**Kick-off: driverless pallet stacker**

A hire firm wants a laser-guided pallet stacker that it can let to small warehouses for a season. Those sites have too few people to move pallets between goods-in and low racks all day, and no money for a fixed conveyor. We plan 60 trucks a year. Works cost should stay under €30,000 each.

**Work**
- Carry 1,200 kg at a load centre of 600 mm, and lift it by 1,600 mm within 30 s.
- Travel at 1 m/s or more with that load, on level indoor floors. IP20 is enough.
- Work an eight-hour shift, with top-ups at the site's 24 V charging stations. Their contacts meet the truck's right side 960 mm above the floor.

**What it must fit**
- EUR pallets, 1,200 x 800 mm, entered from the short side. Each of the two openings is 227.5 mm wide and 100 mm high, either side of a 145 mm centre block.
- Racks with clear floor beneath the lowest beam, to 150 mm height.
- Aisles and doors: at most 2.2 m long, 1.0 m wide and 2.4 m high, without its load.
- A goods lift at several sites: the empty truck may weigh 1,100 kg at most.

**People**
- It works among people on foot, so ISO 3691-4 applies.
- Warehouse staff must be able to drive it by hand.
- If power fails, they must be able to lower the load and tow the truck away.
- One person changes the battery, with a pull under 100 N and no crane.

**Our shop**
We are sheet-metal workers and welders with a small machine shop. There is no money for moulds, patterns or press tools, and our milling machine takes nothing longer than half a metre.

# The design

**What the load asks**

The payload weighs 11.8 kN. I budget 910 kg for the truck, so 2,110 kg rolls when laden. Carriage and forks add about 105 kg to what is lifted.

**Carrying 1,200 kg with a light truck**

1. **Forks over support legs.** A counterbalanced truck fails at the limits. Even with its front axle at the fork heel, the load tips it with 1,200 x 0.6 = 720 kg m. Behind 1,150 mm forks, 1.05 m of body remains; 1,100 kg at its middle gives 578 kg m. With legs under the forks, the load centre lies only 40 mm beyond the bogie pins. The racks' clear floor lets the legs in.

2. **Legs of solid S355 bar, 90 x 50 mm.** If the legs carried all 2,110 kg, each pin would take 10.35 kN, 760 mm from the rear wall: 7.9 kN m, or 210 MPa. Each leg ends in a rocking bogie with two 80 mm rollers, which share the load over floor joints. All 2,110 kg on four rollers is 528 kg each, and they are rated at 600.

3. **Forks as inverted channels.** Their tops lie 85 mm above the floor and the legs' at 75, which leaves no depth for solid forks. Folded 6 mm S355, 160 x 58 mm, with two 12 x 45 mm bars inside, straddles each leg. At the heel ribs' end, 5.9 kN x 0.6 m = 3.5 kN m gives about 130 MPa. The pair is 490 mm wide and clears the pallet's centre block by 12.5 mm a side.

**Lifting 1,600 mm under a 2.4 m ceiling**

4. **One mast stage, one 800 mm ram, two chains.** A ram pushing the carriage directly would exceed 1.6 m closed and 3.2 m extended. Two mast stages would lower the closed truck, which nobody asks for, and cost more uprights and rollers. Chains over sheaves on the ram double its stroke.

5. **Bore 60, rod 45.** The ram lifts 2 x 1,305 x 9.81 = 25.6 kN, or 9.1 MPa; friction takes it to an estimated 10.2. The relief valve opens at 11.5 MPa, about 32 kN. At 6.75 L/min the ram rises at 40 mm/s and the forks at 80. The rod alone, with the sheaves' axle 855 mm above its gland at full stroke, buckles at about 140 kN; the barrel's own bending lowers that, by an amount still to be worked out. Each BL446 chain carries 6.4 kN and breaks at 44.5.

6. **Mast channels 100 x 50 x 14 mm, roller pairs 212 mm apart.** The load hangs 686 mm from the chains: 11.8 x 686 / 212 / 2 = 19 kN per roller, 19.6 with the carriage. Over 33 mm of contact that presses with about 775 MPa, close to the 820 I allow for S355. The rollers are rated at 45 kN. Screwed caps on the channels stop the carriage at 1,605 mm.

**Driving and steering from one wheel**

7. **One driven, steered wheel.** Two fixed driven wheels would be dragged sideways in each turn, because the fixed load rollers stand 1,125 mm away. Rolling at 2% takes 414 N x 0.115 m = 48 N m. The 1.5 kW motor gives 4.8 x 30 x 0.9 = 130 N m continuously and 300 peak. At 600°/s the 230 mm wheel runs at 1.2 m/s. Sprung castors steady the body while the drive wheel keeps its grip.

8. **Steering by ring gear, 90:18 teeth.** If the whole empty truck stood on the wheel, turning it on the spot would take about 0.6 x 8,930 N x 0.0175 m = 94 N m. The servo's gearbox gives 30 x 5 = 150. A four-point slewing bearing carries the turret. Without power the wheel would stay at the angle where it stopped, so the servo's rear shaft end carries a 10 mm hexagon. With the hood off, a key 500 mm long turns it through 40 x 5 = 200:1. The key switch must be off first, or returning power could spin that key in someone's hand. That takes 94 / 200 = 0.47 N m, or 0.94 if half is lost, and 50 turns for 90°.

9. **A separate steering plate.** The bearing seat and gear dowels need one accurate set-up, and the chassis won't go on our mill. A 400 x 246 x 20 mm plate will. It is bolted in on shims after welding and coating, so no weld pulls it.

**A battery one person can change**

10. **210 Ah lead-acid, lying across the truck.** It is 752 mm long in a 780 mm interior and leaves by the left side. On rollers at 2% its 195 kg pulls with 38 N. A swinging gate with two thrust screws clamps it for travel.

**Working among people**

11. **Stopping and hand control.** A safety scanner in a low slot, a contact edge along the body's front and sides and two stop buttons feed a safety controller. The brake's 240 N m at the wheel slows the laden truck at about 1 m/s², if the tyre grips. Staff drive with a pendant. A knob lowers the forks and a latching lever frees the brake without power. The towing eye is a 12 mm plate, welded upright on the base plate's front. At 2 kN, nearly five times the laden truck's rolling drag, its welds see about 30 MPa. It ends 16 mm behind the bumper's edge, whose chamber gives way by 12. A 1 t shackle and the steering key must come with each truck; neither is in the model yet.

12. **Slow with raised forks.** Legs that enter a pallet stand narrow. Taken alone, a load centred 2.3 m up, over rollers at ±165 mm, would tip at about 4°. So the truck creeps at 0.3 m/s with forks above 300 mm, and also when travelling forks first. The whole truck's tilt limit with a raised load is still to be worked out and tested. No safety device watches for people at the fork end yet. Before release the truck must get personnel detection there that a carried pallet won't blind. Where it can see past the load, and how far it must see to stop the truck from 0.3 m/s, are still to be worked out. The model has no such device, and it adds to the works cost.

**Making 60 a year without tools**

- Base plate: 30 mm S355, flame-cut; its edges are ground at the bench.
- Chassis, mast and carriage plates: laser-cut S235 and S355, with slots and straight edges that locate them for welding.
- Legs, uprights and bars: sawn from stock sections.
- Covers: 2 mm DC01, laser-cut, most of them folded with open corners; only the hood's mitres are welded and ground.
- Sheaves, axles and spacers: turned. Gears: turned and hobbed.
- Cylinder: honed tube, so we never bore it. Its gland seat is ground after welding.
- Bought: wheel gearbox, motors, brake, slewing bearing, wheels, castors, mast rollers, chains, power pack, battery, scanners and controls.

**Leads and hoses**

- Three motor cores arch to the steering axis and twist over 0.7 m.
- The carriage's lead runs in a cable chain of 38 mm bend radius.
- DN10 hoses bend at 100 mm.
- Mast and hood plug into a box on the deck; three keyed plugs take most of the control plate's leads.

**Order of assembly**

1. Weld and coat chassis, mast and carriage.
2. Fit battery rollers, bogies and castors.
3. Bolt in the steering plate; raise the drive from below; add ring gear, motor, servo and encoder through the door opening.
4. Bolt on the mast, shim the side rollers, lower the carriage in and screw on the caps.
5. Lower in the cylinder; fit crosshead, sheaves and chains.
6. Fit power pack, electrics and sensors.
7. Roll in the battery and clamp it.
8. Fit the covers.

For service, hood and door come off by hand after their screws. The drive wheel drops out through the base plate.

**Check against the brief**

- 1,200 kg at 600 mm: by calculation legs (about 220 MPa at the drawn mass) and forks (130) stay under S355's yield, 335 and 355. The mast tracks' wear life, and weld fatigue at leg roots and fork heels, must still be worked out; proof load to be tested.
- Lift 1,600 mm: met, 2 x 800 mm. Time: 18 s at full speed, which leaves 12 s for the slowed last 90 mm of the ram; to be tested.
- 1 m/s laden: met, 1.2 m/s body first with the forks below 300 mm; otherwise 0.3 m/s.
- Eight hours: to be tested. From full to 30% charge gives 3.5 kWh, or 440 W on average.
- Charging contacts: right side and 960 mm met; they lie 29 mm inside the bumper's edge. Whether the stations reach in over it must be asked of the hire firm; if not, the contacts must stand further out.
- EUR pallet: met, with 15 mm above the forks and 12.5 mm at the centre block.
- Rack floor: met; of the 150 mm, the lowered forks are 85 mm high, the legs' rollers 80.
- Length: met, 1,932 mm over the bumper, about 1,955 with the pendant's cord, of 2,200 allowed.
- Width 874 mm of 1,000, height 2,151 mm of 2,400 at any lift: met.
- Mass: budgeted at 910 kg, but the drawn parts add up to nearer 1,000, which is within the 1,100 kg limit and adds about 4% to the laden weight; to be weighed.
- IP20: not shown; the gap above the battery on the left side and the 20 mm vents let a 12.5 mm probe into the battery bay, so live parts there need covers; to be tested.
- ISO 3691-4: not met yet when travelling forks first, for want of personnel detection at the fork end; the rest to be tested.
- Hand driving, and lowering without power: provided; to be tested.
- Towing without power: provided. The lever lets the drive wheel roll, the key steers it with about 1 N m, and the eye takes the pull. For a bend, someone must stop and turn the wheel with the key; to be tested.
- Battery pull: 38 N calculated, onto a roller trolley. Whether the sites have one must be asked, or one supplied; to be tested.
- €30,000: not costed; that takes a priced parts list, fork-end detection included, before release. One mast stage, one drive wheel, stock sections and no moulds serve it.

**Trade-offs and open points**

- Mast tracks have little reserve: an estimated 815 MPa where the overload stop acts, against 820 allowed. Their wear life must be worked out before release; if it falls short, they need a harder steel.
- The steering has no brake. Whether the wheel holds its angle in an emergency stop, with the servo's torque off, must be worked out and tested; if not, the servo needs one with a hand release, so that the key can still steer a dead truck.
- Empty fork tips can rock by about 6 mm.

design.py (build123d, millimetres) builds the pieces and their assembly, and ends with product, the parts list, where each made piece names the folder of its shop programs. Its other words: bodies: what moves as one, the first standing still; joins: how the copies of a body hold; joints: a tree, each at 0 in the pose drawn; stops: copies that meet at the end of a range; couples: gears, screws, belts and cables; rolls: how it runs on the floor; cables: drawn only; order: each copy with the way it comes from, and how far; show: about six seconds of the product at work; along: threaded on before the wire is fixed; carries: the load of its use; yearly: how many are made in a year; spec: the ratings, loads, sizes and flows of such a product; drives: what moves each axis; tools: tool points with their payload. Part 1 of 6:

FILE: design.py
"""Laser-guided pallet stacker, 1200 kg: one steered drive wheel, a single-stage mast, forks over support legs.

x runs from the door along the forks, z up from the floor; -y is the battery side (left).
Chassis plates are sketched on the vehicle's grid, so that mating holes share their sizes.
"""
from math import acos, atan2, cos, degrees, hypot, pi, radians, sin, sqrt, tan

from build123d import *


UP, DOWN, FRONT, REAR, LEFT, RIGHT = (0, 0, 1), (0, 0, -1), (-1, 0, 0), (1, 0, 0), (0, -1, 0), (0, 1, 0)
SIDES = (-1, 1)  # left, right
PITCH = {3: 0.5, 4: 0.7, 5: 0.8, 6: 1, 8: 1.25, 10: 1.5, 12: 1.75, 16: 2}  # ISO 261 coarse
CLEAR = {3: 3.4, 4: 4.5, 5: 5.5, 6: 6.6, 8: 9, 10: 11, 12: 13.5, 16: 17.5}  # ISO 273 medium
KEY_AF = {3: 2.5, 4: 3, 5: 4, 6: 5, 8: 6, 10: 8, 12: 10, 16: 14}
CAP_D = {3: 5.5, 4: 7, 5: 8.5, 6: 10, 8: 13, 10: 16, 12: 18, 16: 24}  # ISO 4762
BUTTON_D = {3: 5.7, 4: 7.6, 5: 9.5, 6: 10.5, 8: 14}  # ISO 7380
SUNK = 2.24  # ISO 10642: head over shank
NUT = {4: (7, 3.2), 6: (10, 5.2), 10: (16, 8.4), 12: (18, 10.8)}  # ISO 4032: across flats, height
CLINCH = {5: (6.4, 8.7, 2), 6: (8.7, 11, 4)}  # self-clinching nuts: hole, body, height
PANEL_HOLE = 22.3  # IEC 60947-5-1 push buttons
EDGE_BREAK = (0.2, 0.5)  # the cut edges of metal sheet and plate are broken so at the bench, before bending, welding and coating; drawn square

# Body
HALF_W, BODY_L, BODY_TOP = 395, 596, 1050
CORNER = 95
DOOR_Y = HALF_W - CORNER
SKIN, SEAM = 2, 1.5
COVER_Z = 40
SLOT_Z, SLOT_H, SLOT_END = 124, 50, 10
FASCIA_Z = 855
FASCIA_LEAN = degrees(atan2(CORNER, BODY_TOP - FASCIA_Z))
FASCIA_H = hypot(CORNER, BODY_TOP - FASCIA_Z)
SEAM_ARC = ((293, BODY_TOP), (207, 817), (147, 560))
SEAM_STEP, SEAM_R = (249, 214), 30
GRILLE_AT, GRILLE_D, GRILLE_PITCH, GRILLE_SLOT, GRILLE_ANGLE = (155, 953), 74, 15, 7, 35
NOTCH = (88, 36, 57)  # in the door, over the safety scanner: foot, top, height
LATCH_AT, LATCH_SIZE = (249, 746), (28, 82)
GRIP_CUP, GRIP_CUP_V, GRIP_STUDS, GRIP_SCREW = (22, 36, 14), 9, ((0, -16), (0, 34)), (0, -32)  # behind each door grip
HOOK_Y, HOOK_Z, HOOK_T = 260, 230, 4  # the door's foot hooks into the front frame
HOOK_DEPTH, HOOK_PLAY, DOOR_TILT, DOOR_LIFT = 10, 0.8, 0.6, 11  # the door tilts out from under the fascia, and lifts off
BAY_X, SILL_Z, BAY_TOP = 360, 192, 900
HATCH_AT, HATCH_SIZE, HATCH_PITCH = (263, 434), (150, 146), 98
STRAP_X, STRAP_Z, STRAP_WASHER = (130, 220), 557, (15, 5.3, 1.2)
COVER_TAB_AT = (250, 377)  # under the deck
PLUG_X, PLUG_SIZE, PLUG_Z = 460, (100, 25, 188), 858
GUIDE_PITCH, GUIDE_Z, GUIDE_T = 150, (924, 1030), 3
GUIDE_GAP = 4  # beside and behind the plug, and 8 toward the wall: it floats with the battery's socket, and never bears the battery
GUIDE_PAD, WALL_PAD, PAD_PITCH = (6, 16, 14), (11, 24, 22), 84  # foam pads all round centre the plug, drag with 65 N, and hold it up while the battery is out
PLUG_STOP_Z, PLUG_LIFT, PLUG_NOTCH_Z = 926, 30, 972  # a screw in the plug's back runs in a slot of the guide
SHOULDER = (10, 16)  # that screw's, ISO 7379
PLUG_SCREW_AT = ((-34, 32), (34, 32))

# Skirt
EDGE_Z, EDGE_W, EDGE_H = 53, 42, 22
EDGE_END, EDGE_STEP, EDGE_CAP = 585, (25, 3), 25  # the step over its clip: width, height; the rounded cap on each end
RAIL_H, RAIL_W, RAIL_T = 40, 20, 3
RAIL_Z, SKIRT_SCREW_Z = EDGE_Z - RAIL_T / 2, 77
FRONT_RAIL_L, FRONT_RAIL_PITCH = 596, 220
SIDE_RAIL_X, SIDE_RAIL_L, SIDE_RAIL_PITCH = 340, 480, 210
CLAMP_L, CLAMP_PITCH = 108, 60

# Hood
GASKET_T, GASKET_W, HOOD_GAP = 6, 10, 4
HOOD_Z = BODY_TOP + HOOD_GAP
BROW_X, BROW_Y, BROW_Z = 272, 360, 1158
HOOD_END, HOOD_TOP = 578, 1182
STEP_X = 323  # where the top narrows for the plug's handle
NARROW_Y = (345, 325)  # at the foot, at the top
HANDLE_S, HANDLE_PITCH = 50, 112
LOCK_AT = (215, 40)
LAMP_AT, LAMP_SIZE, LAMP_PITCH = (345, 124), (32, 114), 80
STOP_AT = (530, 1145)
TONGUE_Y, LOCK_T = 220, 3
LEAD_SLOT = (44, 80, 10)  # in the back panel, for the mast's leads

# Fascia: across toward the battery side, and up the slope
FASCIA_SCREW_AT = ((-122, 20), (-122, 198), (282, 20), (282, 198), (-282, 198), (-258, 198))
SCREEN_S, BEZEL, SCREEN, SCREEN_BODY, SCREEN_STUDS = 110, (234, 154), (152, 114), (200, 124), (216, 136)
KEY_AT, RESET_AT, SOCKET_AT = (-265, 150), (-265, 75), (135, 75)
HOLDER_AT, HOLDER_SIZE, HOLDER_PITCH = (222, 91), (126, 42, 25), 96
HOLDER_END, HOLDER_WAIST, HOLDER_RING, CORD_SLOT = 26, 32, 44, 8
PENDANT_OUT, PENDANT_HEAD, PENDANT_GRIP = 32, (122, 106, 50), (28, 84)

# Chassis
BASE_Z, BASE_T = 30, 30
FLOOR_Z = BASE_Z + BASE_T
WALL_T, WALL_Z = 5, 35
INNER_Y = HALF_W - WALL_T
DECK_T = 5
DECK_Z = BODY_TOP - DECK_T
SERVICE_X, SERVICE_Y = 160, 368
BULKHEAD_X, BULKHEAD_T = 350, 8
REAR_X, REAR_T, REAR_Y = 575, 15, 335
TRAY_T = 8
SHELF_Z, SHELF_T, SHELF_Y = 323, 20, 330
SHELF_TOP = SHELF_Z + SHELF_T
WEB_X, WEB_Y, WEB_T = 91, 140, 10
KERB_T, KERB_TOP, KERB_END = 6, 120, 150
TOW_T, TOW_X, TOW_Z, TOW_HOLE = 12, (-26, 60), (94, 118), (-14, 13)  # the towing eye passes over the front rail, and ends behind the safety edge's front; its hole: x, diameter
FRAME_T, FRAME_Y, FRAME_OPENING = 4, 294, 225
LINER_TOP, LINER_SCREW_Z = 166, 146
CASTER_Y, CASTER_H, CASTER_D, CASTER_W, CASTER_TRAIL, CASTER_HOLES = 265, 195, 125, 50, 38, (80, 105)
CASTER_SHELF_T = 12
HOSE_Y, HOSE_Z, WIRE_LEAD_Y, GROMMET_D = 130, 930, 175, 28
VENT_Z, VENT, VENT_PITCH = 1020, (60, 20), 80  # lets the battery's gas out: 34 cm2, where 21 are needed
WALL_LEAD_Y, WALL_CLIP_Z, CROSS_CLIP_Z = 305, (450, 850), 60
FEED_Z, FEED_Y = 1005, {"minus": -50, "plus": 68, "charge": 104}  # sealed glands keep that gas from the electrics
GLAND_THREAD = (20, 1.5)
STEER_PLATE, STEER_HOLE, SEAT_DEPTH, SEAT_PLAY = (246, 400, 20), 170, 3, 0.1
PLATE_GAP, PLATE_BOLTS, SPRING_PIN, BEARER_W = 3, (200, 360), (10, 40), 75  # that plate is bolted and pinned to two bearers, and takes no weld
SHIM = (32, 13, 2)  # laminated, and peeled until the plate lies on all four without a twist
PLATE_Z = SHELF_Z + SHIM[2]
PLATE_TOP = PLATE_Z + STEER_PLATE[2]
DOWEL, DOWEL_OUT, DOWEL_PLAY = (6, 16), 20, 0.03  # with that seat, they fix the centres of the steering gears

# Legs and forks
FORK_Y, FORK_X, FORK_L, FORK_W, FORK_TOP, FORK_H, FORK_T = 165, 740, 1150, 160, 85, 58, 6
NOSE_L, NOSE_W, NOSE_H = 190, 104, 38
WINDOW = (170, 88)
SIDE_BAR = (12, 45, 940)
CONDUIT, CONDUIT_X, CONDUIT_Y = (8, 1.5, 860), FORK_X + 60, FORK_Y - 66  # on the inner side bar: diameter, wall, length
LEG_W, LEG_H, LEG_Z, LEG_END = 90, 50, 25, 1250
LEG_TOP = LEG_Z + LEG_H
CONDUIT_Z = LEG_Z + SIDE_BAR[1] + CONDUIT[0] / 2
BOGIE_X, BOGIE_PITCH = 1350, 100
ROLLER_D, ROLLER_W, ROLLER_HUB = 80, 70, 60
CHEEK_T, ROCKER_T, BOGIE_PIN = 10, 8, 16
ROCK_PIN, ROCK_HOLE, ROCK_X = 6, 13, 25  # a flush set screw in each cheek limits the rocking, and comes out to free the bogie
PIN_GROOVE, PIN_SCREW = (14, 5.2), (5, 10)  # a set screw in the underside of each cheek holds the pin by a groove
CHEEK_BEVEL, BEVEL_ANGLE = 4, 30  # a fork has 7 mm of room beside each cheek, and this lead-in
ROLLER_BEARING = (20, 47, 14)  # 6204
AXLE_WASHER = (28, 20.1, 1.5)  # DIN 988, between each inner ring and its rocker: takes the roller's side thrust; outer, inner, thickness
ROCKER_H, AXLE_END_D = 40, 18
SHEAVE_BEARING = (25, 52, 18)  # 4205

# Mast
MAST_X, MAST_Y, MAST_Z, MAST_TOP = 610, 295, 30, 1924
CHANNEL_W, CHANNEL_H, CHANNEL_T = 100, 50, 14
MAST_CAP_T = 10  # a cap closes each channel, and is the carriage's positive stop, ISO 3691-1
CHANNEL_TOP = MAST_TOP - MAST_CAP_T
MAST_CAP_HOLES = [(k * (CHANNEL_W - CHANNEL_T) / 2, v) for k in SIDES for v in (10, CHANNEL_H - 10)]  # in the flanges' ends
MAST_MID, MAST_FACE = MAST_X + CHANNEL_W / 2, MAST_X - 6
CROSS_T, CROSS_H, CROSS_Z = 20, 120, (LEG_TOP, 740)
MAST_BOLT, MAST_BOLT_Y, MAST_BOLT_Z = 12, 195, (35, 85)
HEAD_X, HEAD_Z, HEAD_T, HEAD_WRAP = 565, 1872, 25, 15
HEAD_TOP = HEAD_Z + HEAD_T
HEAD_NOTCH_X, HEAD_NOTCH_Y = 596, 95  # 18 mm clear of the chains, of which the laden mast's flex takes 4
GUSSET_X, GUSSET_T = 597, 10
LEAD_CLAMP, LEAD_CLAMP_Z = (15, 44, 42), 1450  # depth, width, height
LEAD_CLAMP_Y, LEAD_CLAMP_PITCH = 287.5, 24  # its screws
MAST_LEADS = ((266, 6), (276, 8))  # down the right upright: y, diameter
STROKE_Z, STROKE_NOSE = HEAD_Z + 10, HEAD_NOTCH_X + 8
HANGER_AT, HANGER, HANGER_T, HANGER_L = (628, -135), 30, 4, 66
LINK_PITCH, LINKS = 26, 30
LOOP_R, LOOP_Z, CHAIN_END_Z = 38, 180, 230  # the cable chain's loop, and its end on the carriage
SENSOR_X, SENSOR_SIZE, SENSOR_PLATE = 648, (40, 52, 26), (56, 92, 5)
SENSOR_AT = ((-1, 1430), (-1, 332), (1, 1430))  # side, height
SENSOR_WINDOW = (16, 26, 1)
SLIM_SIZE, SLIM_PITCH = (24, 50, 16), 20
REFLECTOR_AT, REFLECTOR_SIZE, REFLECTOR_PITCH = (632, 1778), (40, 103, 7), 82
GUARD_AT, GUARD_T = (686, 91), 6
ARM_X, ARM_W, ARM_T, ARM_TILT, ARM_TAB = 412, 90, 5, 38, 70
ARM_TOP = HEAD_TOP + ARM_T
NAV_X, NAV_Z, NAV_R, NAV_H = 485, 1929, 55, 222
LEVEL_X, LEVEL_T = (428, 564), 12
LEVEL_AT = ((442, 0), (535, -24), (535, 24))
NAV_HOLES = (56, 70)
AERIAL_AT, PUCK_AT = (553, -42), (585, -100)
RADIO = (580, 150, 60, 100, 28)  # on the mast head, a short coaxial lead from each aerial: x, y, width, length, height
HEAD_BOX_X, HEAD_BOX, LEAD_HOLE = 496, (64, 64, 40), 20
WIRE_AT, WIRE_Z, WIRE_BOX = (640, 180), 300, (56, 62)

# Carriage
CARRIAGE_T, CARRIAGE_Y, CARRIAGE_TOP = 20, 260, 440
CARRIAGE_X = FORK_X - CARRIAGE_T
FORK_Z = FORK_TOP - FORK_H
HEEL = ((50, 193), (15, 270))  # how far the cheek stands out, at which height
HEEL_T = CARRIAGE_Y - FORK_Y - FORK_W // 2
TOP_BAR = (30, 55)
RIB_T = 15  # beside each fork's inner flange
LOAD_X = FORK_X + HEEL[0][0] + 600  # the load centre, from the face that a pallet stands against
ROLLER_PLATE_Y, ROLLER_PLATE_T, STUB_D = 219, 20, 35
MAST_ROLLER_Z = (61, 273)  # both pairs stay in their channels: at full lift the upper one is 5 mm short of the caps
MAST_ROLLER_D, MAST_ROLLER_W = CHANNEL_W - 2 * CHANNEL_T - 0.5, 35  # mast rollers are sold in graded diameters, to suit the channel
MAST_ROLLER_AT = [(MAST_MID + k * 0.2, z) for k, z in zip(SIDES, MAST_ROLLER_Z)]  # weight holds the lower to the front flange, the upper to the rear
FORK_STOP = CHANNEL_TOP - MAST_ROLLER_Z[1] - MAST_ROLLER_D / 2
LUG_Z, LUG_T, LUG_W = 120, 20, 30
FINGER_Z, FINGER_T = 405, 6
CARRIAGE_BOX_AT, CARRIAGE_BOX, PALLET_SENSOR_AT = (-155, 300), (66, 70, 52), (150, 108)
CARRIAGE_LEAD_D, CARRIAGE_CLIP_T = 4, 1  # thin clips keep the sensors' leads on the plate, clear of chains, sheaves, yoke and legs
CROSSING_Z, CROSSING_CLIP_Y = (378, 388), 100  # two leads cross the plate, over its window
FORK_LEAD, FORK_CLIP_Z = FORK_Y - 53, 130

# Lift
RAM_X, STROKE, BORE, BARREL_D, ROD_D = 662, 800, 60, 70, 45
CYLINDER_FOOT, BASE_SPIGOT, PORT_Z = 60, 20, 95  # the spigot keeps the tube round at its weld, and the piston 20 mm above that
PORT_Y, PORT_SPOT, PORT_THREAD, PORT_DEPTH, OIL_WAY, RISER_D = BARREL_D / 2 - 3, 26, (16, 1.5), 15, 9, 11
PISTON_Z, PISTON_H, ROD_SEAT = FLOOR_Z + CYLINDER_FOOT + BASE_SPIGOT, 40, 5
STOP_TUBE = (55, 4.5, 35)  # diameter, wall, length: piston band and gland ring stay 77 mm apart, where 70 are needed
GLAND_SPIGOT, GLAND_D, GLAND_T, GLAND_PCD, COLLAR_T = 25, 90, 20, 80, 25
BARREL_TOP = PISTON_Z + PISTON_H + STOP_TUBE[2] + STROKE + GLAND_SPIGOT
BARREL_L = BARREL_TOP - FLOOR_Z - CYLINDER_FOOT
CROSSHEAD, CROSSHEAD_H, CROSSHEAD_Z, SOCKET_DEPTH = 70, 96, 1070, 20
CHAIN_D, CHAIN_GAP, SHEAVE_TREAD, SHEAVE_FLANGE = 12, 25, 72, 90  # ISO 4347 for BL446: plates 12 high, a tread of 5.7 pitches
SHEAVE_Z, CHAIN_Y, CHAIN_R = 1115, 60, (SHEAVE_TREAD + CHAIN_D) / 2
KEEPER, KEEPER_PITCH = (40, 160, 6), 40
YOKE_T, YOKE_R = 20, 46
YOKE_Z = CROSS_Z[1] - YOKE_T
PACK_AT, PACK_HOLES = (280, 670), (140, 44)
HOSE_D, HOSE_R, FERRULE = 16, 100, (21, 45)  # EN 857 1SC DN10: diameter, bend radius; its crimped ends
WALL_THREAD = (24, 1.5)

# Drive and steering
STEER_X, WHEEL_D, WHEEL_W, RIM_D, WHEEL_PCD = 225, 230, 70, 190, 80
AXLE_Z = WHEEL_D / 2
WHEEL_FACE = 15  # from the wheel's middle to its hub face
LAYSHAFT_Y, HELICAL_RATIO, BEVEL_RATIO = 66, 5, 6
SLEW_D, SLEW_H, SLEW_PCD = (124, 179, 234), 35, (145, 214)
GEARBOX_TOP = PLATE_Z + SEAT_DEPTH - SLEW_H
MODULE, GEAR_TEETH, PINION_TEETH, BACKLASH = 2.5, 90, 18, 0.15
PINION_Y = MODULE * (GEAR_TEETH + PINION_TEETH) / 2
GEAR_Z, GEAR_T, GEAR_BORE, NECK_PCD, MOTOR_PCD = 358, 22, 80, 104, 172
MOTOR_Z, MOTOR_D, MOTOR_H, BRAKE_H, BRAKE_PCD, ENCODER_PCD = GEAR_Z + GEAR_T, 140, 190, 50, 110, 70
PINION_Z, PINION_T, PINION_BORE, PINION_KEY, PINION_CAP_T = 356, 26, 14, 5, 3
BRACKET_H, BRACKET_T, BRACKET_W, BRACKET_SPAN, BRACKET_FEET = 53, 5, 66, 130, 172
SERVO_PILOT, SERVO_PCD, PILOT_PLAY = 40, 52, 0.05

# Battery bay
BATTERY_X, BATTERY_Y, BATTERY_SIZE = 475, -362, (178, 752, 620)
BED_Z, BED_ROLLER, BED_PITCH, BED_ROLLERS = SILL_Z + 3, (40, 150), 130, 6  # the battery rolls out with 40 N
BED_AXLE, BED_RAIL_X, BED_RAIL = 10, 82, (8, 50)  # the axles' ends; their rails, off the middle: thickness, height
BED_RAIL_END = 35  # past the last roller: the gate's tip drops by with 6 mm of room
FRONT_GUIDE, REAR_GUIDE, BATTERY_GUIDE_Z, GUIDE_FLARE = (25, 8), (8, 30), (330, 715), 60  # 3 mm of play a side, behind a flared mouth
BLOCK_Z, BLOCK_SIZE, POLE_PITCH, POLE_LEAD_Z = 686, (140, 132, 15), 48, 838
PLUG_Y = BATTERY_Y - BLOCK_SIZE[2] / 2
SHROUD_D, PIN_D, PLUG_DEPTH, POLE_KEY = 20, 10, 24, 4
BLOCK_SCREW_AT, POLE_SCREW_Z = ((-44, 116), (44, 116), (-44, 57), (44, 57)), 97
GATE_PIVOT, GATE_Y, GATE_T, GATE_HUB, GATE_OPEN = (262, 313), -366, 10, 24, 97
GATE_CENTRE, GATE_R, GATE_TIP_Z, GATE_STOP_D = (200, 110), 393, 168, 10
GATE_INNER = ((525, GATE_TIP_Z), (470, 265), (350, 374))
GATE_SPRING = (31.5, 16.3, 0.8, 1.85, 1.6)  # DIN 2093: outer, inner, thickness, free and fitted height
# Two thrust screws in the gate clamp the battery against the right wall: two thirds of a turn past touch give 1 kN, twice what a stop in a bend asks
THRUST_AT, THRUST, THRUST_BACK = ((481, 309), (466, 292)), (10, 20), 540
THRUST_OUT = 360 * (BATTERY_Y - GATE_Y + GATE_T) / PITCH[THRUST[0]]
PRONG_Y, PRONG_Z = GATE_Y - GATE_T - 0.5, (360, 440)  # the gate drops behind a prong of the bulkhead and one of the rear wall, which take that force
GATE_FINGER = (550, 183, 34, 14)  # a slot in the tip, which stands in the opening while the gate is open

# Electrics; each unit: y, z, width, height, depth
PANEL_X, PANEL_T, PANEL_Y, PANEL_TOP = 98, 3, 215, 820
PANEL_FOOT = [(76, y) for y in (-170, -90, 90, 170)]
TRACTION_DRIVE, STEERING_DRIVE = (-250, 830, 150, 180, 65), (-100, 850, 100, 140, 50)
CONTACTOR, MAIN_FUSE = (5, 860, 70, 90, 60), (80, 880, 44, 110, 50)
CHARGE_RELAY, PUMP_DRIVE = (164, 995, 60, 90, 55), (140, 700, 100, 140, 50)
POWER_UNITS = (TRACTION_DRIVE, STEERING_DRIVE, CONTACTOR, MAIN_FUSE, CHARGE_RELAY, PUMP_DRIVE)
CLEAT_AT, CLEAT_SIZE, CLEAT_PITCH, CORE_D, CORE_PITCH = (-250, 945), (72, 16, 20), 56, 10, 12
COMPUTER, CONVERTER = (100, 720, 190, 120, 55), (-155, 720, 80, 120, 45)
DIN_Z, DIN_L, DIN_PITCH = 570, 340, 310
SAFETY_Y, TERMINALS_Y, RELAY_Y = 60, -80, -134
HARNESS_Z, HARNESS_SOCKET, HARNESS_FIX = 800, (416, 30, 18), 200  # three keyed plugs free the control plate
HARNESS_PLUG, HARNESS_PITCH = (114, 26, 36), 126
DECK_BOX_X, DECK_BOX, DECK_BOX_FIX, PORT_PITCH = 400, (60, 220, 40), 120, 30  # where the mast and the hood plug in
BOARD_Z, BOARD_SIZE, BOARD_HOLES, STANDOFF_L = 430, (160, 80, 1.6), (150, 70), 10
BOARD_PLUGS = {"supply": (55, 26), "commands": (-45, 26), "lamps": (55, -26), "sounder": (20, -26), "charger": (-20, -26)}
EYE_SCANNER_X, EYE_SCANNER_TOP, EYE_SCANNER_HOLES = 47, 236, (36, 56)
CRADLE_T, CRADLE_FIX = 4, [(40, -22), (40, 22)]
SOUNDER_FIX = [(148, -378), (148, -356)]
CHARGER_AT, CHARGER_PITCH = (470, 960), 130


# ---------------------------------------------------------------- places

def seat(point, normal, across=None):
    """A place on a face: z points out of it."""
    return Location(Plane(origin=point, x_dir=across, z_dir=normal))


def polar(r, angle, centre=(0, 0)):
    return centre[0] + r * cos(radians(angle)), centre[1] + r * sin(radians(angle))


def ring(pcd, count, start=0, centre=(0, 0)):
    return [polar(pcd / 2, start + 360 * k / count, centre) for k in range(count)]


def corners(size, centre=(0, 0)):
    return [(centre[0] + i * size[0] / 2, centre[1] + j * size[1] / 2) for i in SIDES for j in SIDES]


def on(place, points, z=0):
    """Places at points of a face, z above it."""
    return [place * Pos(u, v, z) for u, v in points]


def flank(side, x, z, y=HALF_W):
    """A place on a face that looks to the left or right; its y points up."""
    return seat((x, side * y, z), (0, side, 0), (-side, 0, 0))


def facing_front(x, y, z):
    return seat((x, y, z), FRONT, LEFT)


def unit_holes(unit):
    """Two fixing holes on a narrow electrical unit, four on a wide one."""
    w, h = unit[2:4]
    return corners((w - 16, h - 14)) if w >= 100 else [(0, k * (h / 2 - 7)) for k in SIDES]


def unit_points(unit):
    return [(unit[0] + u, unit[1] + v) for u, v in unit_holes(unit)]


def hood_z(x):
    return BROW_Z + (x - BROW_X) * (HOOD_TOP - BROW_Z) / (HOOD_END - BROW_X)


def wide_y(z):
    return HALF_W + (z - HOOD_Z) * (BROW_Y - HALF_W) / (BROW_Z - HOOD_Z)


def narrow_y(z):
    return NARROW_Y[0] + (z - HOOD_Z) * (NARROW_Y[1] - NARROW_Y[0]) / (HOOD_TOP - HOOD_Z)


HOOD_SLOPE = degrees(atan2(BROW_Z - HOOD_Z, BROW_X - CORNER))
HOOD_RISE = degrees(atan2(HOOD_TOP - BROW_Z, HOOD_END - BROW_X))
HOOD_LEAN = degrees(atan2(NARROW_Y[0] - NARROW_Y[1], HOOD_TOP - HOOD_Z))
STEP_LEAN = degrees(atan2(BAY_X - STEP_X, hood_z(STEP_X) - HOOD_Z))
LAMP_SKEW = degrees(atan2(HALF_W - BROW_Y, hypot(BROW_X - CORNER, BROW_Z - HOOD_Z)))

FASCIA = facing_front(0, 0, FASCIA_Z) * Rot(-FASCIA_LEAN, 0, 0)
SLOPE = facing_front(CORNER, 0, HOOD_Z) * Rot(HOOD_SLOPE - 90, 0, 0)
CHAMFERS = [seat((CORNER / 2, s * (DOOR_Y + CORNER / 2), 0), (-1, s, 0), (-s, -1, 0)) for s in SIDES]
LAMPS = [SLOPE * Pos(-s * LAMP_AT[0], LAMP_AT[1]) * Rot(0, 0, -s * LAMP_SKEW) for s in SIDES]
STOPS = [flank(s, *STOP_AT, narrow_y(STOP_AT[1])) * Rot(-HOOD_LEAN, 0, 0) for s in SIDES]
BUTTONS = on(FASCIA, (KEY_AT, RESET_AT, SOCKET_AT))
HOLDER = FASCIA * Pos(*HOLDER_AT)
TURRET = Pos(STEER_X, 0, 0)
WHEEL = seat((STEER_X, 0, AXLE_Z), LEFT, REAR)
SERVOS = [Pos(STEER_X, s * PINION_Y, PLATE_TOP + BRACKET_H) * Rot(0, 0, -s * 90) for s in SIDES]
PINIONS = [place * Pos(0, 0, PINION_Z - PLATE_TOP - BRACKET_H) for place in SERVOS]
CASTERS = [Pos(STEER_X, s * CASTER_Y, 0) for s in SIDES]
BOGIES = [seat((BOGIE_X, s * FORK_Y, ROLLER_D / 2), LEFT, REAR) for s in SIDES]
ROLLERS = [bogie * Pos(k * BOGIE_PITCH / 2, 0) for bogie in BOGIES for k in SIDES]
AXLE_LOCKS = [seat((k * BOGIE_PITCH / 2, 0, 0), (k, 0, 0)) for k in SIDES]  # in a rocker's ends
ENDS = (Rot(0, 0, 0), Rot(180, 0, 0))  # both ends of an axle
UPRIGHTS = [seat((MAST_MID, s * MAST_Y, MAST_Z), UP, (-s, 0, 0)) for s in SIDES]
RAM = Pos(RAM_X, 0, 0)
SHEAVES = [flank(s, RAM_X, SHEAVE_Z, CHAIN_Y) for s in SIDES]
ANCHORS = [Pos(RAM_X + k * CHAIN_R, s * CHAIN_Y, z) for k, z in ((-1, YOKE_Z + YOKE_T), (1, LUG_Z + LUG_T)) for s in SIDES]
MAST_ROLLERS = [flank(s, x, z, ROLLER_PLATE_Y + ROLLER_PLATE_T) for s in SIDES for x, z in MAST_ROLLER_AT]
SENSOR_PLATES = [flank(s, SENSOR_X, z, MAST_Y) for s, z in SENSOR_AT]
SENSORS = [place * Pos(0, 0, SENSOR_PLATE[2]) for place in SENSOR_PLATES]
TAB = Pos(ARM_X, 0, ARM_TOP) * Rot(0, -ARM_TILT, 0) * Pos(-ARM_TAB / 2 - 7, 0, 0)
OBSTACLE = TAB * Pos(0, 0, -ARM_T)
SLIMS = [flank(-1, HANGER_AT[0] + 10, HEAD_Z - 44, HANGER / 2 - HANGER_AT[1]), OBSTACLE * flank(-1, 18, -27, 31)]
SLIM_HOLES = [(-4, 17), (-4, 17 - SLIM_PITCH)]
SENSOR_HOLES, SENSOR_PLATE_HOLES = [(10, 19), (10, -19)], corners((36, 72))
BLOCK = flank(-1, PLUG_X, BLOCK_Z, -BATTERY_Y)
GATE = flank(-1, 0, 0, -GATE_Y)
THRUST_SCREWS = on(GATE, THRUST_AT, GATE_Y - BATTERY_Y + THRUST[1])
GATE_STOP_AT = polar(GATE_HUB + GATE_STOP_D / 2, 135 + GATE_OPEN, polar(90, 45 + GATE_OPEN, GATE_PIVOT))
BOARD = facing_front(PANEL_X - STANDOFF_L + PANEL_T, 0, BOARD_Z)
PACK = facing_front(BULKHEAD_X, *PACK_AT)
PACK_PORT, PACK_GAUGE_PORT = seat((70, 0, 130), REAR, RIGHT), seat((52, 0, 75), REAR)
CYLINDER_PORT = seat((RAM_X, PORT_Y, PORT_Z), RIGHT, UP)
WALL_ELBOW = seat((REAR_X + REAR_T, HOSE_Y, HOSE_Z), REAR, DOWN)
PLUG_PLACE = Pos(PLUG_X, PLUG_Y, PLUG_Z)
GUIDE_PADS = ([seat((PLUG_X + k * (PLUG_SIZE[0] / 2 + GUIDE_GAP), PLUG_Y, sum(GUIDE_Z) / 2), UP, (-k, 0, 0)) for k in SIDES]
              + [seat((PLUG_X + k * PAD_PITCH / 2, PLUG_Y + PLUG_SIZE[1] / 2 + GUIDE_GAP, sum(GUIDE_Z) / 2), UP, LEFT) for k in SIDES])
PLUG_STOP = flank(1, 0, PLUG_STOP_Z - PLUG_Z, PLUG_SIZE[1] / 2)
PLUG_SCREWS = on(flank(-1, 0, 0, PLUG_SIZE[1] / 2), PLUG_SCREW_AT)
BED_Y = [(k - (BED_ROLLERS - 1) / 2) * BED_PITCH for k in range(BED_ROLLERS)]
BED_AXIS_Z = BED_Z - BED_ROLLER[0] / 2
BED = [seat((BATTERY_X, y, BED_AXIS_Z), REAR) for y in BED_Y]
CHAIN_END = facing_front(CARRIAGE_X, HANGER_AT[1], CHAIN_END_Z)
HARNESS = facing_front(PANEL_X, 0, HARNESS_Z)
DECK_BOX_AT = Pos(DECK_BOX_X, 0, BODY_TOP)
MAST_PORTS = [seat((DECK_BOX[0] / 2, k * PORT_PITCH, DECK_BOX[2] / 2), REAR) for k in range(-3, 4)]
NETWORK_PORT = 3  # a shielded feed-through among them
HOOD_PORTS = [Pos(0, 3 * k * PORT_PITCH, DECK_BOX[2]) for k in (-1, 0, 1)]
HEAD_PORT = seat((HEAD_BOX_X + HEAD_BOX[0] / 2, -2, 7 - HEAD_BOX[2]), REAR)
TIPS = [facing_front(FORK_X + FORK_L - FORK_T, s * FORK_Y, FORK_TOP - 24) for s in SIDES]

FRONT_RAIL_SCREWS = [facing_front(-RAIL_T, k * FRONT_RAIL_PITCH, SKIRT_SCREW_Z) for k in (-1, 0, 1)]
SIDE_RAIL_X_AT = [SIDE_RAIL_X + k * SIDE_RAIL_PITCH for k in (-1, 0, 1)]
SIDE_RAIL_SCREWS = [flank(s, SIDE_RAIL_X_AT[0], SKIRT_SCREW_Z, HALF_W + RAIL_T) for s in SIDES]
WALL_RAIL_SCREWS = [flank(s, x, SKIRT_SCREW_Z, HALF_W + RAIL_T) for s in SIDES for x in SIDE_RAIL_X_AT[1:]]
CLAMP_SCREWS = [c * Pos(k * CLAMP_PITCH / 2, SKIRT_SCREW_Z, RAIL_T) for c in CHAMFERS for k in SIDES]
SKIRT_SCREWS = FRONT_RAIL_SCREWS + SIDE_RAIL_SCREWS + CLAMP_SCREWS
HATCH_SCREW_AT = [(k * HATCH_PITCH / 2, 0) for k in SIDES]
GUIDE_AT = [(PLUG_X + k * GUIDE_PITCH / 2, z) for k in SIDES for z in GUIDE_Z]
FEED_AT = [(y, FEED_Z) for y in FEED_Y.values()]
CLEAT_FIX = [(CLEAT_AT[0] + k * CLEAT_PITCH / 2, CLEAT_AT[1]) for k in SIDES]
CHAIN_END_HOLES = [(k * 21, 0) for k in SIDES]
KEEPER_HOLES = [(0, k * KEEPER_PITCH / 2) for k in SIDES]
DECK_BOX_HOLES = [(0, k * DECK_BOX_FIX) for k in SIDES]
HARNESS_HOLES = [(k * HARNESS_FIX, 0) for k in SIDES]
LEAD_SLOT_AT = [(s * (MAST_Y - CHANNEL_H / 2), BODY_TOP + 20 + LEAD_SLOT[1] / 2) for s in SIDES]
LATCHES = [facing_front(0, s * LATCH_AT[0], LATCH_AT[1]) for s in SIDES]
DOOR_SCREWS = [place * Pos(*GRIP_SCREW) for place in LATCHES]
GRIP_NUTS = [stud for place in LATCHES for stud in on(place, GRIP_STUDS)]
HANDLE_AT = [(k * HANDLE_PITCH / 2, HANDLE_S) for k in SIDES]
LAMP_HOLES = [(0, k * LAMP_PITCH / 2) for k in SIDES]
HOLDER_HOLES = [(k * HOLDER_PITCH / 2, -HOLDER_SIZE[2] / 2) for k in SIDES]
MAST_BOLT_AT = [(s * MAST_BOLT_Y, z + rise) for z in CROSS_Z for s in SIDES for rise in MAST_BOLT_Z]
ARM_FIX = [(HEAD_X + 15, s * 25) for s in SIDES]
RADIO_FIX, RADIO_PLACE = unit_points(RADIO), Pos(*RADIO[:2], HEAD_TOP)
HEAD_BOX_FIX = [(HEAD_BOX_X + 10, s * 20) for s in SIDES]
WIRE_FIX = [(WIRE_AT[1] + s * (WIRE_BOX[0] / 2 + 8), WIRE_Z - WIRE_BOX[1] / 2) for s in SIDES]
COVER_TAB_FIX = [(COVER_TAB_AT[0], s * COVER_TAB_AT[1]) for s in SIDES]
LEAD_D = 5
HOSE_CLIPS = [seat((MAST_X, HOSE_Y, CROSS_Z[1] + CROSS_CLIP_Z), REAR, RIGHT)]
LEAD_CLIPS = [seat((REAR_X + REAR_T, s * WALL_LEAD_Y, z), REAR, (0, s, 0)) for s in SIDES for z in WALL_CLIP_Z] + [seat((MAST_X, WIRE_LEAD_Y, CROSS_Z[1] + CROSS_CLIP_Z), REAR, LEFT)]
CLIP_SCREWS = [place * Pos(d / 2 + 8, 0, 2) for places, d in ((HOSE_CLIPS, HOSE_D), (LEAD_CLIPS, LEAD_D)) for place in places]
CARRIAGE_CLIPS = ([seat((CARRIAGE_X, s * CROSSING_CLIP_Y, z), FRONT, way) for z, way in zip(CROSSING_Z, (DOWN, UP)) for s in SIDES]
                  + [seat((CARRIAGE_X, s * FORK_LEAD, FORK_CLIP_Z), FRONT, (0, -s, 0)) for s in SIDES])
CARRIAGE_CLIP_SCREWS = [place * Pos(CARRIAGE_LEAD_D / 2 + 8, 0, 2) for place in CARRIAGE_CLIPS]
LEAD_CLAMP_HOLES = [facing_front(MAST_X, LEAD_CLAMP_Y, LEAD_CLAMP_Z + z) for z in (-LEAD_CLAMP_PITCH / 2, LEAD_CLAMP_PITCH / 2)]
OBSTACLE_HOLES = corners((34, 44))
PLATE_FIX, PLATE_PINS = corners(PLATE_BOLTS, (STEER_X, 0)), [(STEER_X, s * PLATE_BOLTS[1] / 2) for s in SIDES]
BRACKET_FIX = [(STEER_X + k * BRACKET_FEET / 2, s * PINION_Y) for s in SIDES for k in SIDES]
BRACKET_DOWELS = [(k * DOWEL_OUT, k * BRACKET_FEET / 2) for k in SIDES]
DOWEL_AT = [tuple(hole.position)[:2] for place in SERVOS for hole in on(place, BRACKET_DOWELS)]
BOARD_FIX = corners(BOARD_HOLES) + [(0, k * BOARD_HOLES[1] / 2) for k in SIDES]
CARRIAGE_BOX_FIX = [(CARRIAGE_BOX_AT[0] + k * 42, CARRIAGE_BOX_AT[1]) for k in SIDES]


# ---------------------------------------------------------------- features

def area(u0, v0, u1, v1, r=0, mode=Mode.ADD):
    """Sketches a rectangle between two corners."""
    with Locations(((u0 + u1) / 2, (v0 + v1) / 2)):
        if r:
            RectangleRounded(abs(u1 - u0), abs(v1 - v0), r, mode=mode)
        else:
            Rectangle(abs(u1 - u0), abs(v1 - v0), mode=mode)


def cutout(u0, v0, u1, v1, r=0):
    area(u0, v0, u1, v1, r, Mode.SUBTRACT)


def outline(*points, mode=Mode.ADD):
    """Sketches a polygon, whichever way round it is given."""
    turning = sum(a[0] * b[1] - b[0] * a[1] for a, b in zip(points, points[1:] + points[:1]))
    Polygon(*(points if turning > 0 else points[::-1]), align=None, mode=mode)


def both_halves(*points):
    """Sketches a polygon that is symmetric about the first axis, from its upper half."""
    outline(*points, *[(u, -v) for u, v in reversed(points)])


def circles(points, d):
    """Sketches holes."""
    with Locations(*points):
        Circle(d / 2, mode=Mode.SUBTRACT)


def block(x, y, z, mode=Mode.ADD):
    """A box between the limits x, y and z."""
    with Locations((min(x), min(y), min(z))):
        Box(abs(x[1] - x[0]), abs(y[1] - y[0]), abs(z[1] - z[0]), align=Align.MIN, mode=mode)


def about(size):
    return -size / 2, size / 2


def boss(d, z0, z1, at=((0, 0),), mode=Mode.ADD):
    """Cylinders along z of each place."""
    with Locations(*at), Locations((0, 0, (z0 + z1) / 2)):
        Cylinder(d / 2, abs(z1 - z0), mode=mode)


def bore(d, z0, z1, at=((0, 0),)):
    boss(d, z0, z1, at, Mode.SUBTRACT)


def spun(*profile):
    """The solid of a (diameter, z) profile."""
    return Solid.revolve(Face(Wire.make_polygon([(d / 2, 0, z) for d, z in profile])), 360, Axis.Z)


def turned(*profile, at=((0, 0),), mode=Mode.ADD):
    """Revolves a (diameter, z) profile about z of each place."""
    with Locations(*at):
        add(spun(*profile), mode=mode)


def sleeve(outer, inner, z0, z1, c=0.5):
    """A turned ring with its four edges chamfered."""
    turned((inner + 2 * c, z0), (outer - 2 * c, z0), (outer, z0 + c), (outer, z1 - c), (outer - 2 * c, z1), (inner + 2 * c, z1), (inner, z1 - c), (inner, z0 + c))


def drilled(d, depth, at):
    """Blind holes that end in the point of a 118 degree drill."""
    turned((0, 0), (d, 0), (d, -depth), (0, -depth - d / 2 / tan(radians(59))), at=at, mode=Mode.SUBTRACT)


def tapped(size, depth, at):
    """Blind threads, drilled three pitches deeper."""
    bore(size, 0, -depth, at)
    drilled(round(size - PITCH[size] + 0.01, 1), depth + 3 * PITCH[size], at)


def countersunk(size, depth, at):
    head, hole = SUNK * size, CLEAR[size]
    turned((0, 0), (head, 0), (hole, (hole - head) / 2), (hole, -depth), (0, -depth), at=at, mode=Mode.SUBTRACT)


def hexagon(af, z0, z1, mode=Mode.ADD):
    add(Solid.extrude(Face(Wire.make_polygon([(*p, z0) for p in ring(af / cos(pi / 6), 6)])), (0, 0, z1 - z0)), mode=mode)


def folded(t, r, *facets):
    """Sheet of thickness t, bent to the inside radius r. A facet lists the corners of its show face: the first
    runs anticlockwise, and each later one starts with the edge on which it is bent from an earlier one."""
    facets = [[Vector(p) for p in facet] for facet in facets]
    sharp = [Face(Wire.make_polygon(facet)) for facet in facets]
    flats, bends = list(sharp), []
    normals = [sum((a.cross(b) for a, b in zip(facets[0], facets[0][1:] + facets[0][:1])), Vector()).normalized()]

    def inward(k, a, b):
        way = sharp[k].normal_at().cross(b - a).normalized()
        return way if sharp[k].is_inside((a + b) / 2 + way * 0.2, 1e-4) else -way

    def trim(k, a, b, depth):
        """Sets a facet back from an edge, with a relief where the sheet goes on beside it."""
        way = inward(k, a, b)
        for end, along in ((a, (a - b).normalized()), (b, (b - a).normalized())):
            goes_on = sharp[k].is_inside(end + along * 3 * t + way * 0.01, 1e-4)
            cuts = [((a + b) / 2, end + along * (t if goes_on else 4 * (depth + t)), depth)] + [(end, end + along * t, depth + t)] * goes_on
            for p, q, deep in cuts:
                rest = flats[k].cut(Face(Wire.make_polygon([p, q, q + way * deep, p + way * deep])))
                flats[k] = max(rest.faces(), key=lambda face: face.area)

    for k, facet in enumerate(facets[1:], 1):
        for n, (a, b) in enumerate(zip(facet, facet[1:] + facet[:1])):
            for j in [j for j in range(k) if all(sharp[j].is_inside(a + (b - a) * f, 1e-3) for f in (0.3, 0.7))][:1]:
                out, onward = -inward(j, a, b), inward(k, a, b)
                angle = out.get_angle(onward)
                if n == 0:
                    axis, away = out.cross(onward).normalized(), onward.dot(normals[j]) < 0
                    normals.append(normals[j].rotate(Axis((0, 0, 0), axis), angle))
                    setback = (r + t * away) * tan(radians(angle / 2))
                    bends.append((j, k, a - out * setback, a + onward * setback, (b - a).dot(axis), axis, angle, away))
                else:
                    setback = t * tan(radians(angle / 2)) + 0.2  # an open corner
                trim(j, a, b, setback)
                trim(k, a, b, setback)

    solids = [Solid.extrude(flat, -normal * t) for flat, normal in zip(flats, normals)]
    for j, k, start, end, length, axis, angle, away in bends:
        spans = [sorted((0, length))]
        for flat, line in ((flats[j], start), (flats[k], end)):
            along = [(Vector(v) - line).dot(axis) for v in flat.vertices() if (Vector(v) - line).cross(axis).length < 1e-4]
            spans.append((min(along), max(along)))
        low, high = max(span[0] for span in spans), min(span[1] for span in spans)
        low, high = low + (low > spans[0][0] + 1e-4) * t / 2, high - (high < spans[0][1] - 1e-4) * t / 2
        p, q, through = start + axis * low, start + axis * high, -normals[j] * t
        centre = start - normals[j] * (r + t if away else -r)
        solids.append(Solid.revolve(Face(Wire.make_polygon([p, q, q + through, p + through])), angle, Axis(centre, axis)))
    add(solids[0].fuse(*solids[1:], tol=1e-4).clean())


def strip(t, r, path, span, plane=Plane.XY):
    """A strip bent along a path in the plane, over a span across it; the metal lies on the left of the path."""
    def at(p, w):
        return plane.from_local_coords((*p, w))

    low, high = span
    folded(t, r, *[[at(a, high), at(a, low), at(b, low), at(b, high)] for a, b in zip(path, path[1:])])


def gear_face(teeth):
    """Hobbed involute teeth of 20 degrees, one of them on +x."""
    pitch = MODULE * teeth / 2
    base, tip, root = pitch * cos(radians(20)), pitch + MODULE, pitch - 1.25 * MODULE
    foot = max(base, pitch - 0.85 * MODULE)

    def half(radius):
        involute = [tan(a) - a for a in (radians(20), acos(base / radius))]
        return degrees((pi * MODULE / 2 - BACKLASH) / (2 * pitch) + involute[0] - involute[1])

    gap, waist = 180 / teeth, (tip + 2 * foot) / 3
    heel = half(foot) + (gap - half(foot)) * (0.2 if foot > base else 0.11)
    nodes = [(tip, half(tip)), (waist, half(waist)), (foot, half(foot)), (root + (foot - root) * 0.42, heel), (root, gap - (0.08 if foot > base else 0.36) * (gap - half(foot)))]
    tooth = [(radius, -angle) for radius, angle in nodes[::-1]] + [(tip, 0)] + nodes + [(root, gap)]
    points = [polar(radius, angle + 2 * gap * k) for k in range(teeth) for radius, angle in tooth]
    points.append(points[0])
    return Face(Wire([Edge.make_three_point_arc(*points[k:k + 3]) for k in range(0, len(points) - 1, 2)]))


# ---------------------------------------------------------------- covers

def before_seam(gap):
    """The part of a side that lies in front of the cover's seam, moved out by gap."""
    arc = [(x + gap, z) for x, z in SEAM_ARC]
    step_x, step_z = SEAM_STEP[0] + gap, SEAM_STEP[1] + gap
    with BuildSketch(mode=Mode.PRIVATE) as region:
        with BuildLine():
            ThreePointArc(*arc)
            Polyline(arc[2], (arc[2][0], step_z), (step_x - SEAM_R - gap, step_z))
            RadiusArc((step_x - SEAM_R - gap, step_z), (step_x, step_z - SEAM_R - gap), SEAM_R + gap)
            Polyline((step_x, step_z - SEAM_R - gap), (step_x, 0), (-SKIN, 0), (-SKIN, BODY_TOP), arc[0])
        make_face()
    return region.sketch


def corner_cover(side):
    """Chamfer, front of the side and the triangle beside the fascia, in one sheet."""
    edge = SEAM * 0.8
    low, high = (edge, side * (DOOR_Y + edge), COVER_Z), (edge, side * (DOOR_Y + edge), FASCIA_Z + edge / tan(radians(FASCIA_LEAN)))
    foot, apex = (CORNER, side * HALF_W, COVER_Z), (CORNER, side * HALF_W, BODY_TOP)
    chamfer_facet = [low, foot, apex, high][::-side]
    side_facet = [foot, apex, (BAY_X, side * HALF_W, BODY_TOP), (BAY_X, side * HALF_W, COVER_Z)]
    with BuildPart() as part:
        folded(SKIN, SKIN, chamfer_facet, side_facet, [high, apex, (CORNER, side * (DOOR_Y + edge), BODY_TOP)])
        with BuildSketch(Plane.XZ):
            area(CORNER, COVER_Z, BODY_L, BODY_TOP)
            add(before_seam(-SEAM / 2), mode=Mode.SUBTRACT)
            with Locations((STRAP_X[0], STRAP_Z)):
                Circle(CLEAR[5] / 2)
        extrude(amount=HALF_W + 1, both=True, mode=Mode.SUBTRACT)
        with BuildSketch(Plane(CHAMFERS[side > 0])):
            cutout_end = CORNER / sqrt(2) - SLOT_END
            area(side * CORNER, SLOT_Z, -side * cutout_end, SLOT_Z + SLOT_H, 12)
        extrude(amount=-2 * SKIN, mode=Mode.SUBTRACT)
        bore(CLEAR[6], 0, -10, SKIRT_SCREWS)
        if side < 0:
            with BuildSketch(Plane(flank(side, *GRILLE_AT) * Rot(0, 0, GRILLE_ANGLE))):
                with GridLocations(0, GRILLE_PITCH, 1, 5):
                    Rectangle(2 * GRILLE_D, GRILLE_SLOT)
                Circle(GRILLE_D / 2, mode=Mode.INTERSECT)
            extrude(amount=-2 * SKIN, mode=Mode.SUBTRACT)
    return part.part


def make_left_cover():
    return corner_cover(-1)


def make_right_cover():
    return corner_cover(1)


def make_door():
    """Its lips stop short of the top, so that it can rise in front of the fascia."""
    y, z0, z1, lip = DOOR_Y - 1, SLOT_Z + SLOT_H, FASCIA_Z - SEAM, 20
    lip_top = z1 - DOOR_LIFT - 3
    with BuildPart() as part:
        folded(SKIN, SKIN, [(0, y, z0), (0, -y, z0), (0, -y, z1), (0, y, z1)],
               *[[(0, s * y, z0), (0, s * y, z1), (lip, s * y, z1), (lip, s * y, z0)] for s in SIDES])
        block((2 * SKIN + 1, lip), about(2 * y), (lip_top, z1), Mode.SUBTRACT)
        with BuildSketch(Plane.YZ) as cuts:
            outline((-NOTCH[0] / 2, z0), (NOTCH[0] / 2, z0), (NOTCH[1] / 2, z0 + NOTCH[2]), (-NOTCH[1] / 2, z0 + NOTCH[2]))
            fillet(cuts.vertices().sort_by(Axis.Y)[-2:], 10)
            with Locations(*[(s * LATCH_AT[0], LATCH_AT[1] + GRIP_CUP_V) for s in SIDES]):
                RectangleRounded(GRIP_CUP[0] + 0.5, GRIP_CUP[1] + 0.5, 3)
        extrude(amount=SKIN, mode=Mode.SUBTRACT)
        bore(CLEAR[4], 0, -SKIN, GRIP_NUTS)
        bore(CLEAR[6], 0, -SKIN, DOOR_SCREWS)
    return part.part


def make_door_hook():
    """Drops behind the front frame; the top of its throat carries the door in line with its screws."""
    throat = SKIN + FRAME_T + HOOK_PLAY
    with BuildPart() as part:
        with BuildSketch(Plane.XZ):
            outline((SKIN, 0), (throat, 0), (throat, 4 - HOOK_DEPTH), (throat + 3, -HOOK_DEPTH), (throat + 8, -HOOK_DEPTH), (throat + 8, 14), (SKIN, 14))
        extrude(amount=HOOK_T / 2, both=True)
    return part.part

def make_valance():
    with BuildPart() as part:
        with BuildSketch(Plane.YZ):
            area(1 - DOOR_Y, COVER_Z, DOOR_Y - 1, SLOT_Z, 1)
            cutout(-TOW_T / 2 - 1, TOW_Z[0] - 1, TOW_T / 2 + 1, TOW_Z[1] + 1)
            circles([(k * FRONT_RAIL_PITCH, SKIRT_SCREW_Z) for k in (-1, 0, 1)], CLEAR[6])
        extrude(amount=SKIN)
    return part.part


def make_fascia():
    with BuildPart() as part:
        with BuildSketch():
            area(1 - DOOR_Y, SEAM, DOOR_Y - 1, round(FASCIA_H) - 1, 1)
            with Locations((0, SCREEN_S)):
                RectangleRounded(SCREEN_BODY[0] + 1, SCREEN_BODY[1] + 1, 1, mode=Mode.SUBTRACT)
            circles(corners(SCREEN_STUDS, (0, SCREEN_S)), CLEAR[4])
            circles((KEY_AT, RESET_AT, SOCKET_AT), PANEL_HOLE)
            circles(FASCIA_SCREW_AT, CLEAR[4])
            circles([(HOLDER_AT[0] + u, HOLDER_AT[1] + v) for u, v in HOLDER_HOLES], CLEAR[6])
        extrude(amount=-SKIN)
    return part.part


def make_hood():
    """Its open mitres are welded and ground flush."""
    def top(x, y_of, s):
        return x, s * y_of(hood_z(x)), hood_z(x)

    def foot(x, y, s):
        return x, s * y, HOOD_Z

    half = [(BROW_X, wide_y), (STEP_X, wide_y), (STEP_X, narrow_y), (HOOD_END, narrow_y)]
    roof = [top(x, y_of, -1) for x, y_of in half] + [top(x, y_of, 1) for x, y_of in half[::-1]]
    slope = [top(BROW_X, wide_y, 1), top(BROW_X, wide_y, -1), foot(CORNER, HALF_W, -1), foot(CORNER, HALF_W, 1)]
    cheeks = [[foot(CORNER, HALF_W, s), top(BROW_X, wide_y, s), top(STEP_X, wide_y, s), foot(BAY_X, HALF_W, s)] for s in SIDES]
    sides = [[top(STEP_X + SKIN, narrow_y, s), top(HOOD_END, narrow_y, s), foot(HOOD_END, NARROW_Y[0], s), foot(BAY_X + SKIN, NARROW_Y[0], s)] for s in SIDES]
    with BuildPart() as part:
        folded(SKIN, SKIN, roof, slope, *cheeks, *sides)
        bore(PANEL_HOLE, 1, -2 * SKIN, STOPS)
        bore(CLEAR[6], 1, -2 * SKIN, on(SLOPE, HANDLE_AT + [LOCK_AT]))
        bore(CLEAR[4], 1, -2 * SKIN, [place for lamp in LAMPS for place in on(lamp, LAMP_HOLES)])
        bore(10, 1, -2 * SKIN, LAMPS)
    return part.part


def make_hood_step():
    """Closes the step behind each cheek of the hood."""
    top = hood_z(STEP_X) - 1
    rise = (top - HOOD_Z) / cos(radians(STEP_LEAN))
    with BuildPart() as part:
        with BuildSketch():
            outline((NARROW_Y[0] + 0.2, 0), (HALF_W, 0), (wide_y(top), rise), (narrow_y(top) + 0.2, rise))
        extrude(amount=SKIN / 2, both=True)
    return part.part


def make_hood_tongue():
    """Slides under the back panel's flange."""
    with BuildPart() as part:
        with BuildSketch():
            area(-30, -25, 11, 25, 4)
        extrude(amount=-SKIN)
    return part.part


def make_back_panel():
    def rim(x, s):
        return (x, s * narrow_y(BODY_TOP + 0.4), BODY_TOP + 0.4), (x, s * narrow_y(hood_z(x)), hood_z(x))

    front = HOOD_END + 2
    (foot_l, top_l), (foot_r, top_r) = rim(BODY_L, -1), rim(BODY_L, 1)
    with BuildPart() as part:
        folded(SKIN, SKIN, [foot_l, foot_r, top_r, top_l], [top_l, top_r, rim(front, 1)[1], rim(front, -1)[1]],
               *[[*rim(BODY_L, s), *rim(front, s)[::-1]] for s in SIDES])
        with BuildSketch(Plane.YZ.offset(BODY_L)):
            with Locations(*LEAD_SLOT_AT):
                RectangleRounded(*LEAD_SLOT)
        extrude(amount=-SKIN, mode=Mode.SUBTRACT)
    return part.part


def make_hood_gasket():
    """Foam, which the hood's edge squeezes by a third."""
    def rim(inset):
        return [(CORNER + 4 + inset, HALF_W - 0.5 - inset), (BAY_X + 3 - inset, HALF_W - 0.5 - inset), (BAY_X + 3 - inset, NARROW_Y[0] + 1 - inset), (HOOD_END, NARROW_Y[0] + 1 - inset)]

    with BuildPart() as part:
        with BuildSketch():
            both_halves(*rim(0))
            outline(*rim(GASKET_W), *[(x, -y) for x, y in rim(GASKET_W)[::-1]], mode=Mode.SUBTRACT)
        extrude(amount=GASKET_T)
    return part.part


def make_lock_bracket():
    """Stands on the deck and takes the hood's lock screw."""
    low, high = [(SLOPE * Pos(0, s, -SKIN)).position for s in (LOCK_AT[1] - 16, LOCK_AT[1] + 26)]
    with BuildPart() as part:
        strip(LOCK_T, LOCK_T, [(high.X, BODY_TOP), (high.X, high.Z), (low.X, low.Z)], about(40), Plane.XZ)
        bore(CLINCH[6][0], 0, -10, [SLOPE * Pos(0, LOCK_AT[1])])
    return part.part


def make_hatch():
    with BuildPart() as part:
        with BuildSketch():
            RectangleRounded(HATCH_SIZE[0] - 2 * SEAM, HATCH_SIZE[1] - 2 * SEAM, 10 - SEAM)
            circles(HATCH_SCREW_AT, CLEAR[5])
        extrude(amount=-WALL_T)
    return part.part


def make_hatch_strap():
    with BuildPart() as part:
        with BuildSketch():
            RectangleRounded(HATCH_SIZE[0] + 22, 30, 3)
            circles(HATCH_SCREW_AT, 5)
        extrude(amount=-WALL_T)
    return part.part


def make_cover_strap():
    """Joins a corner cover to its side wall."""
    with BuildPart() as part:
        with BuildSketch():
            RectangleRounded(STRAP_X[1] - STRAP_X[0] + 36, 30, 3)
            circles([(k * (STRAP_X[1] - STRAP_X[0]) / 2, 0) for k in SIDES], 5)
        extrude(amount=-WALL_T)
    return part.part
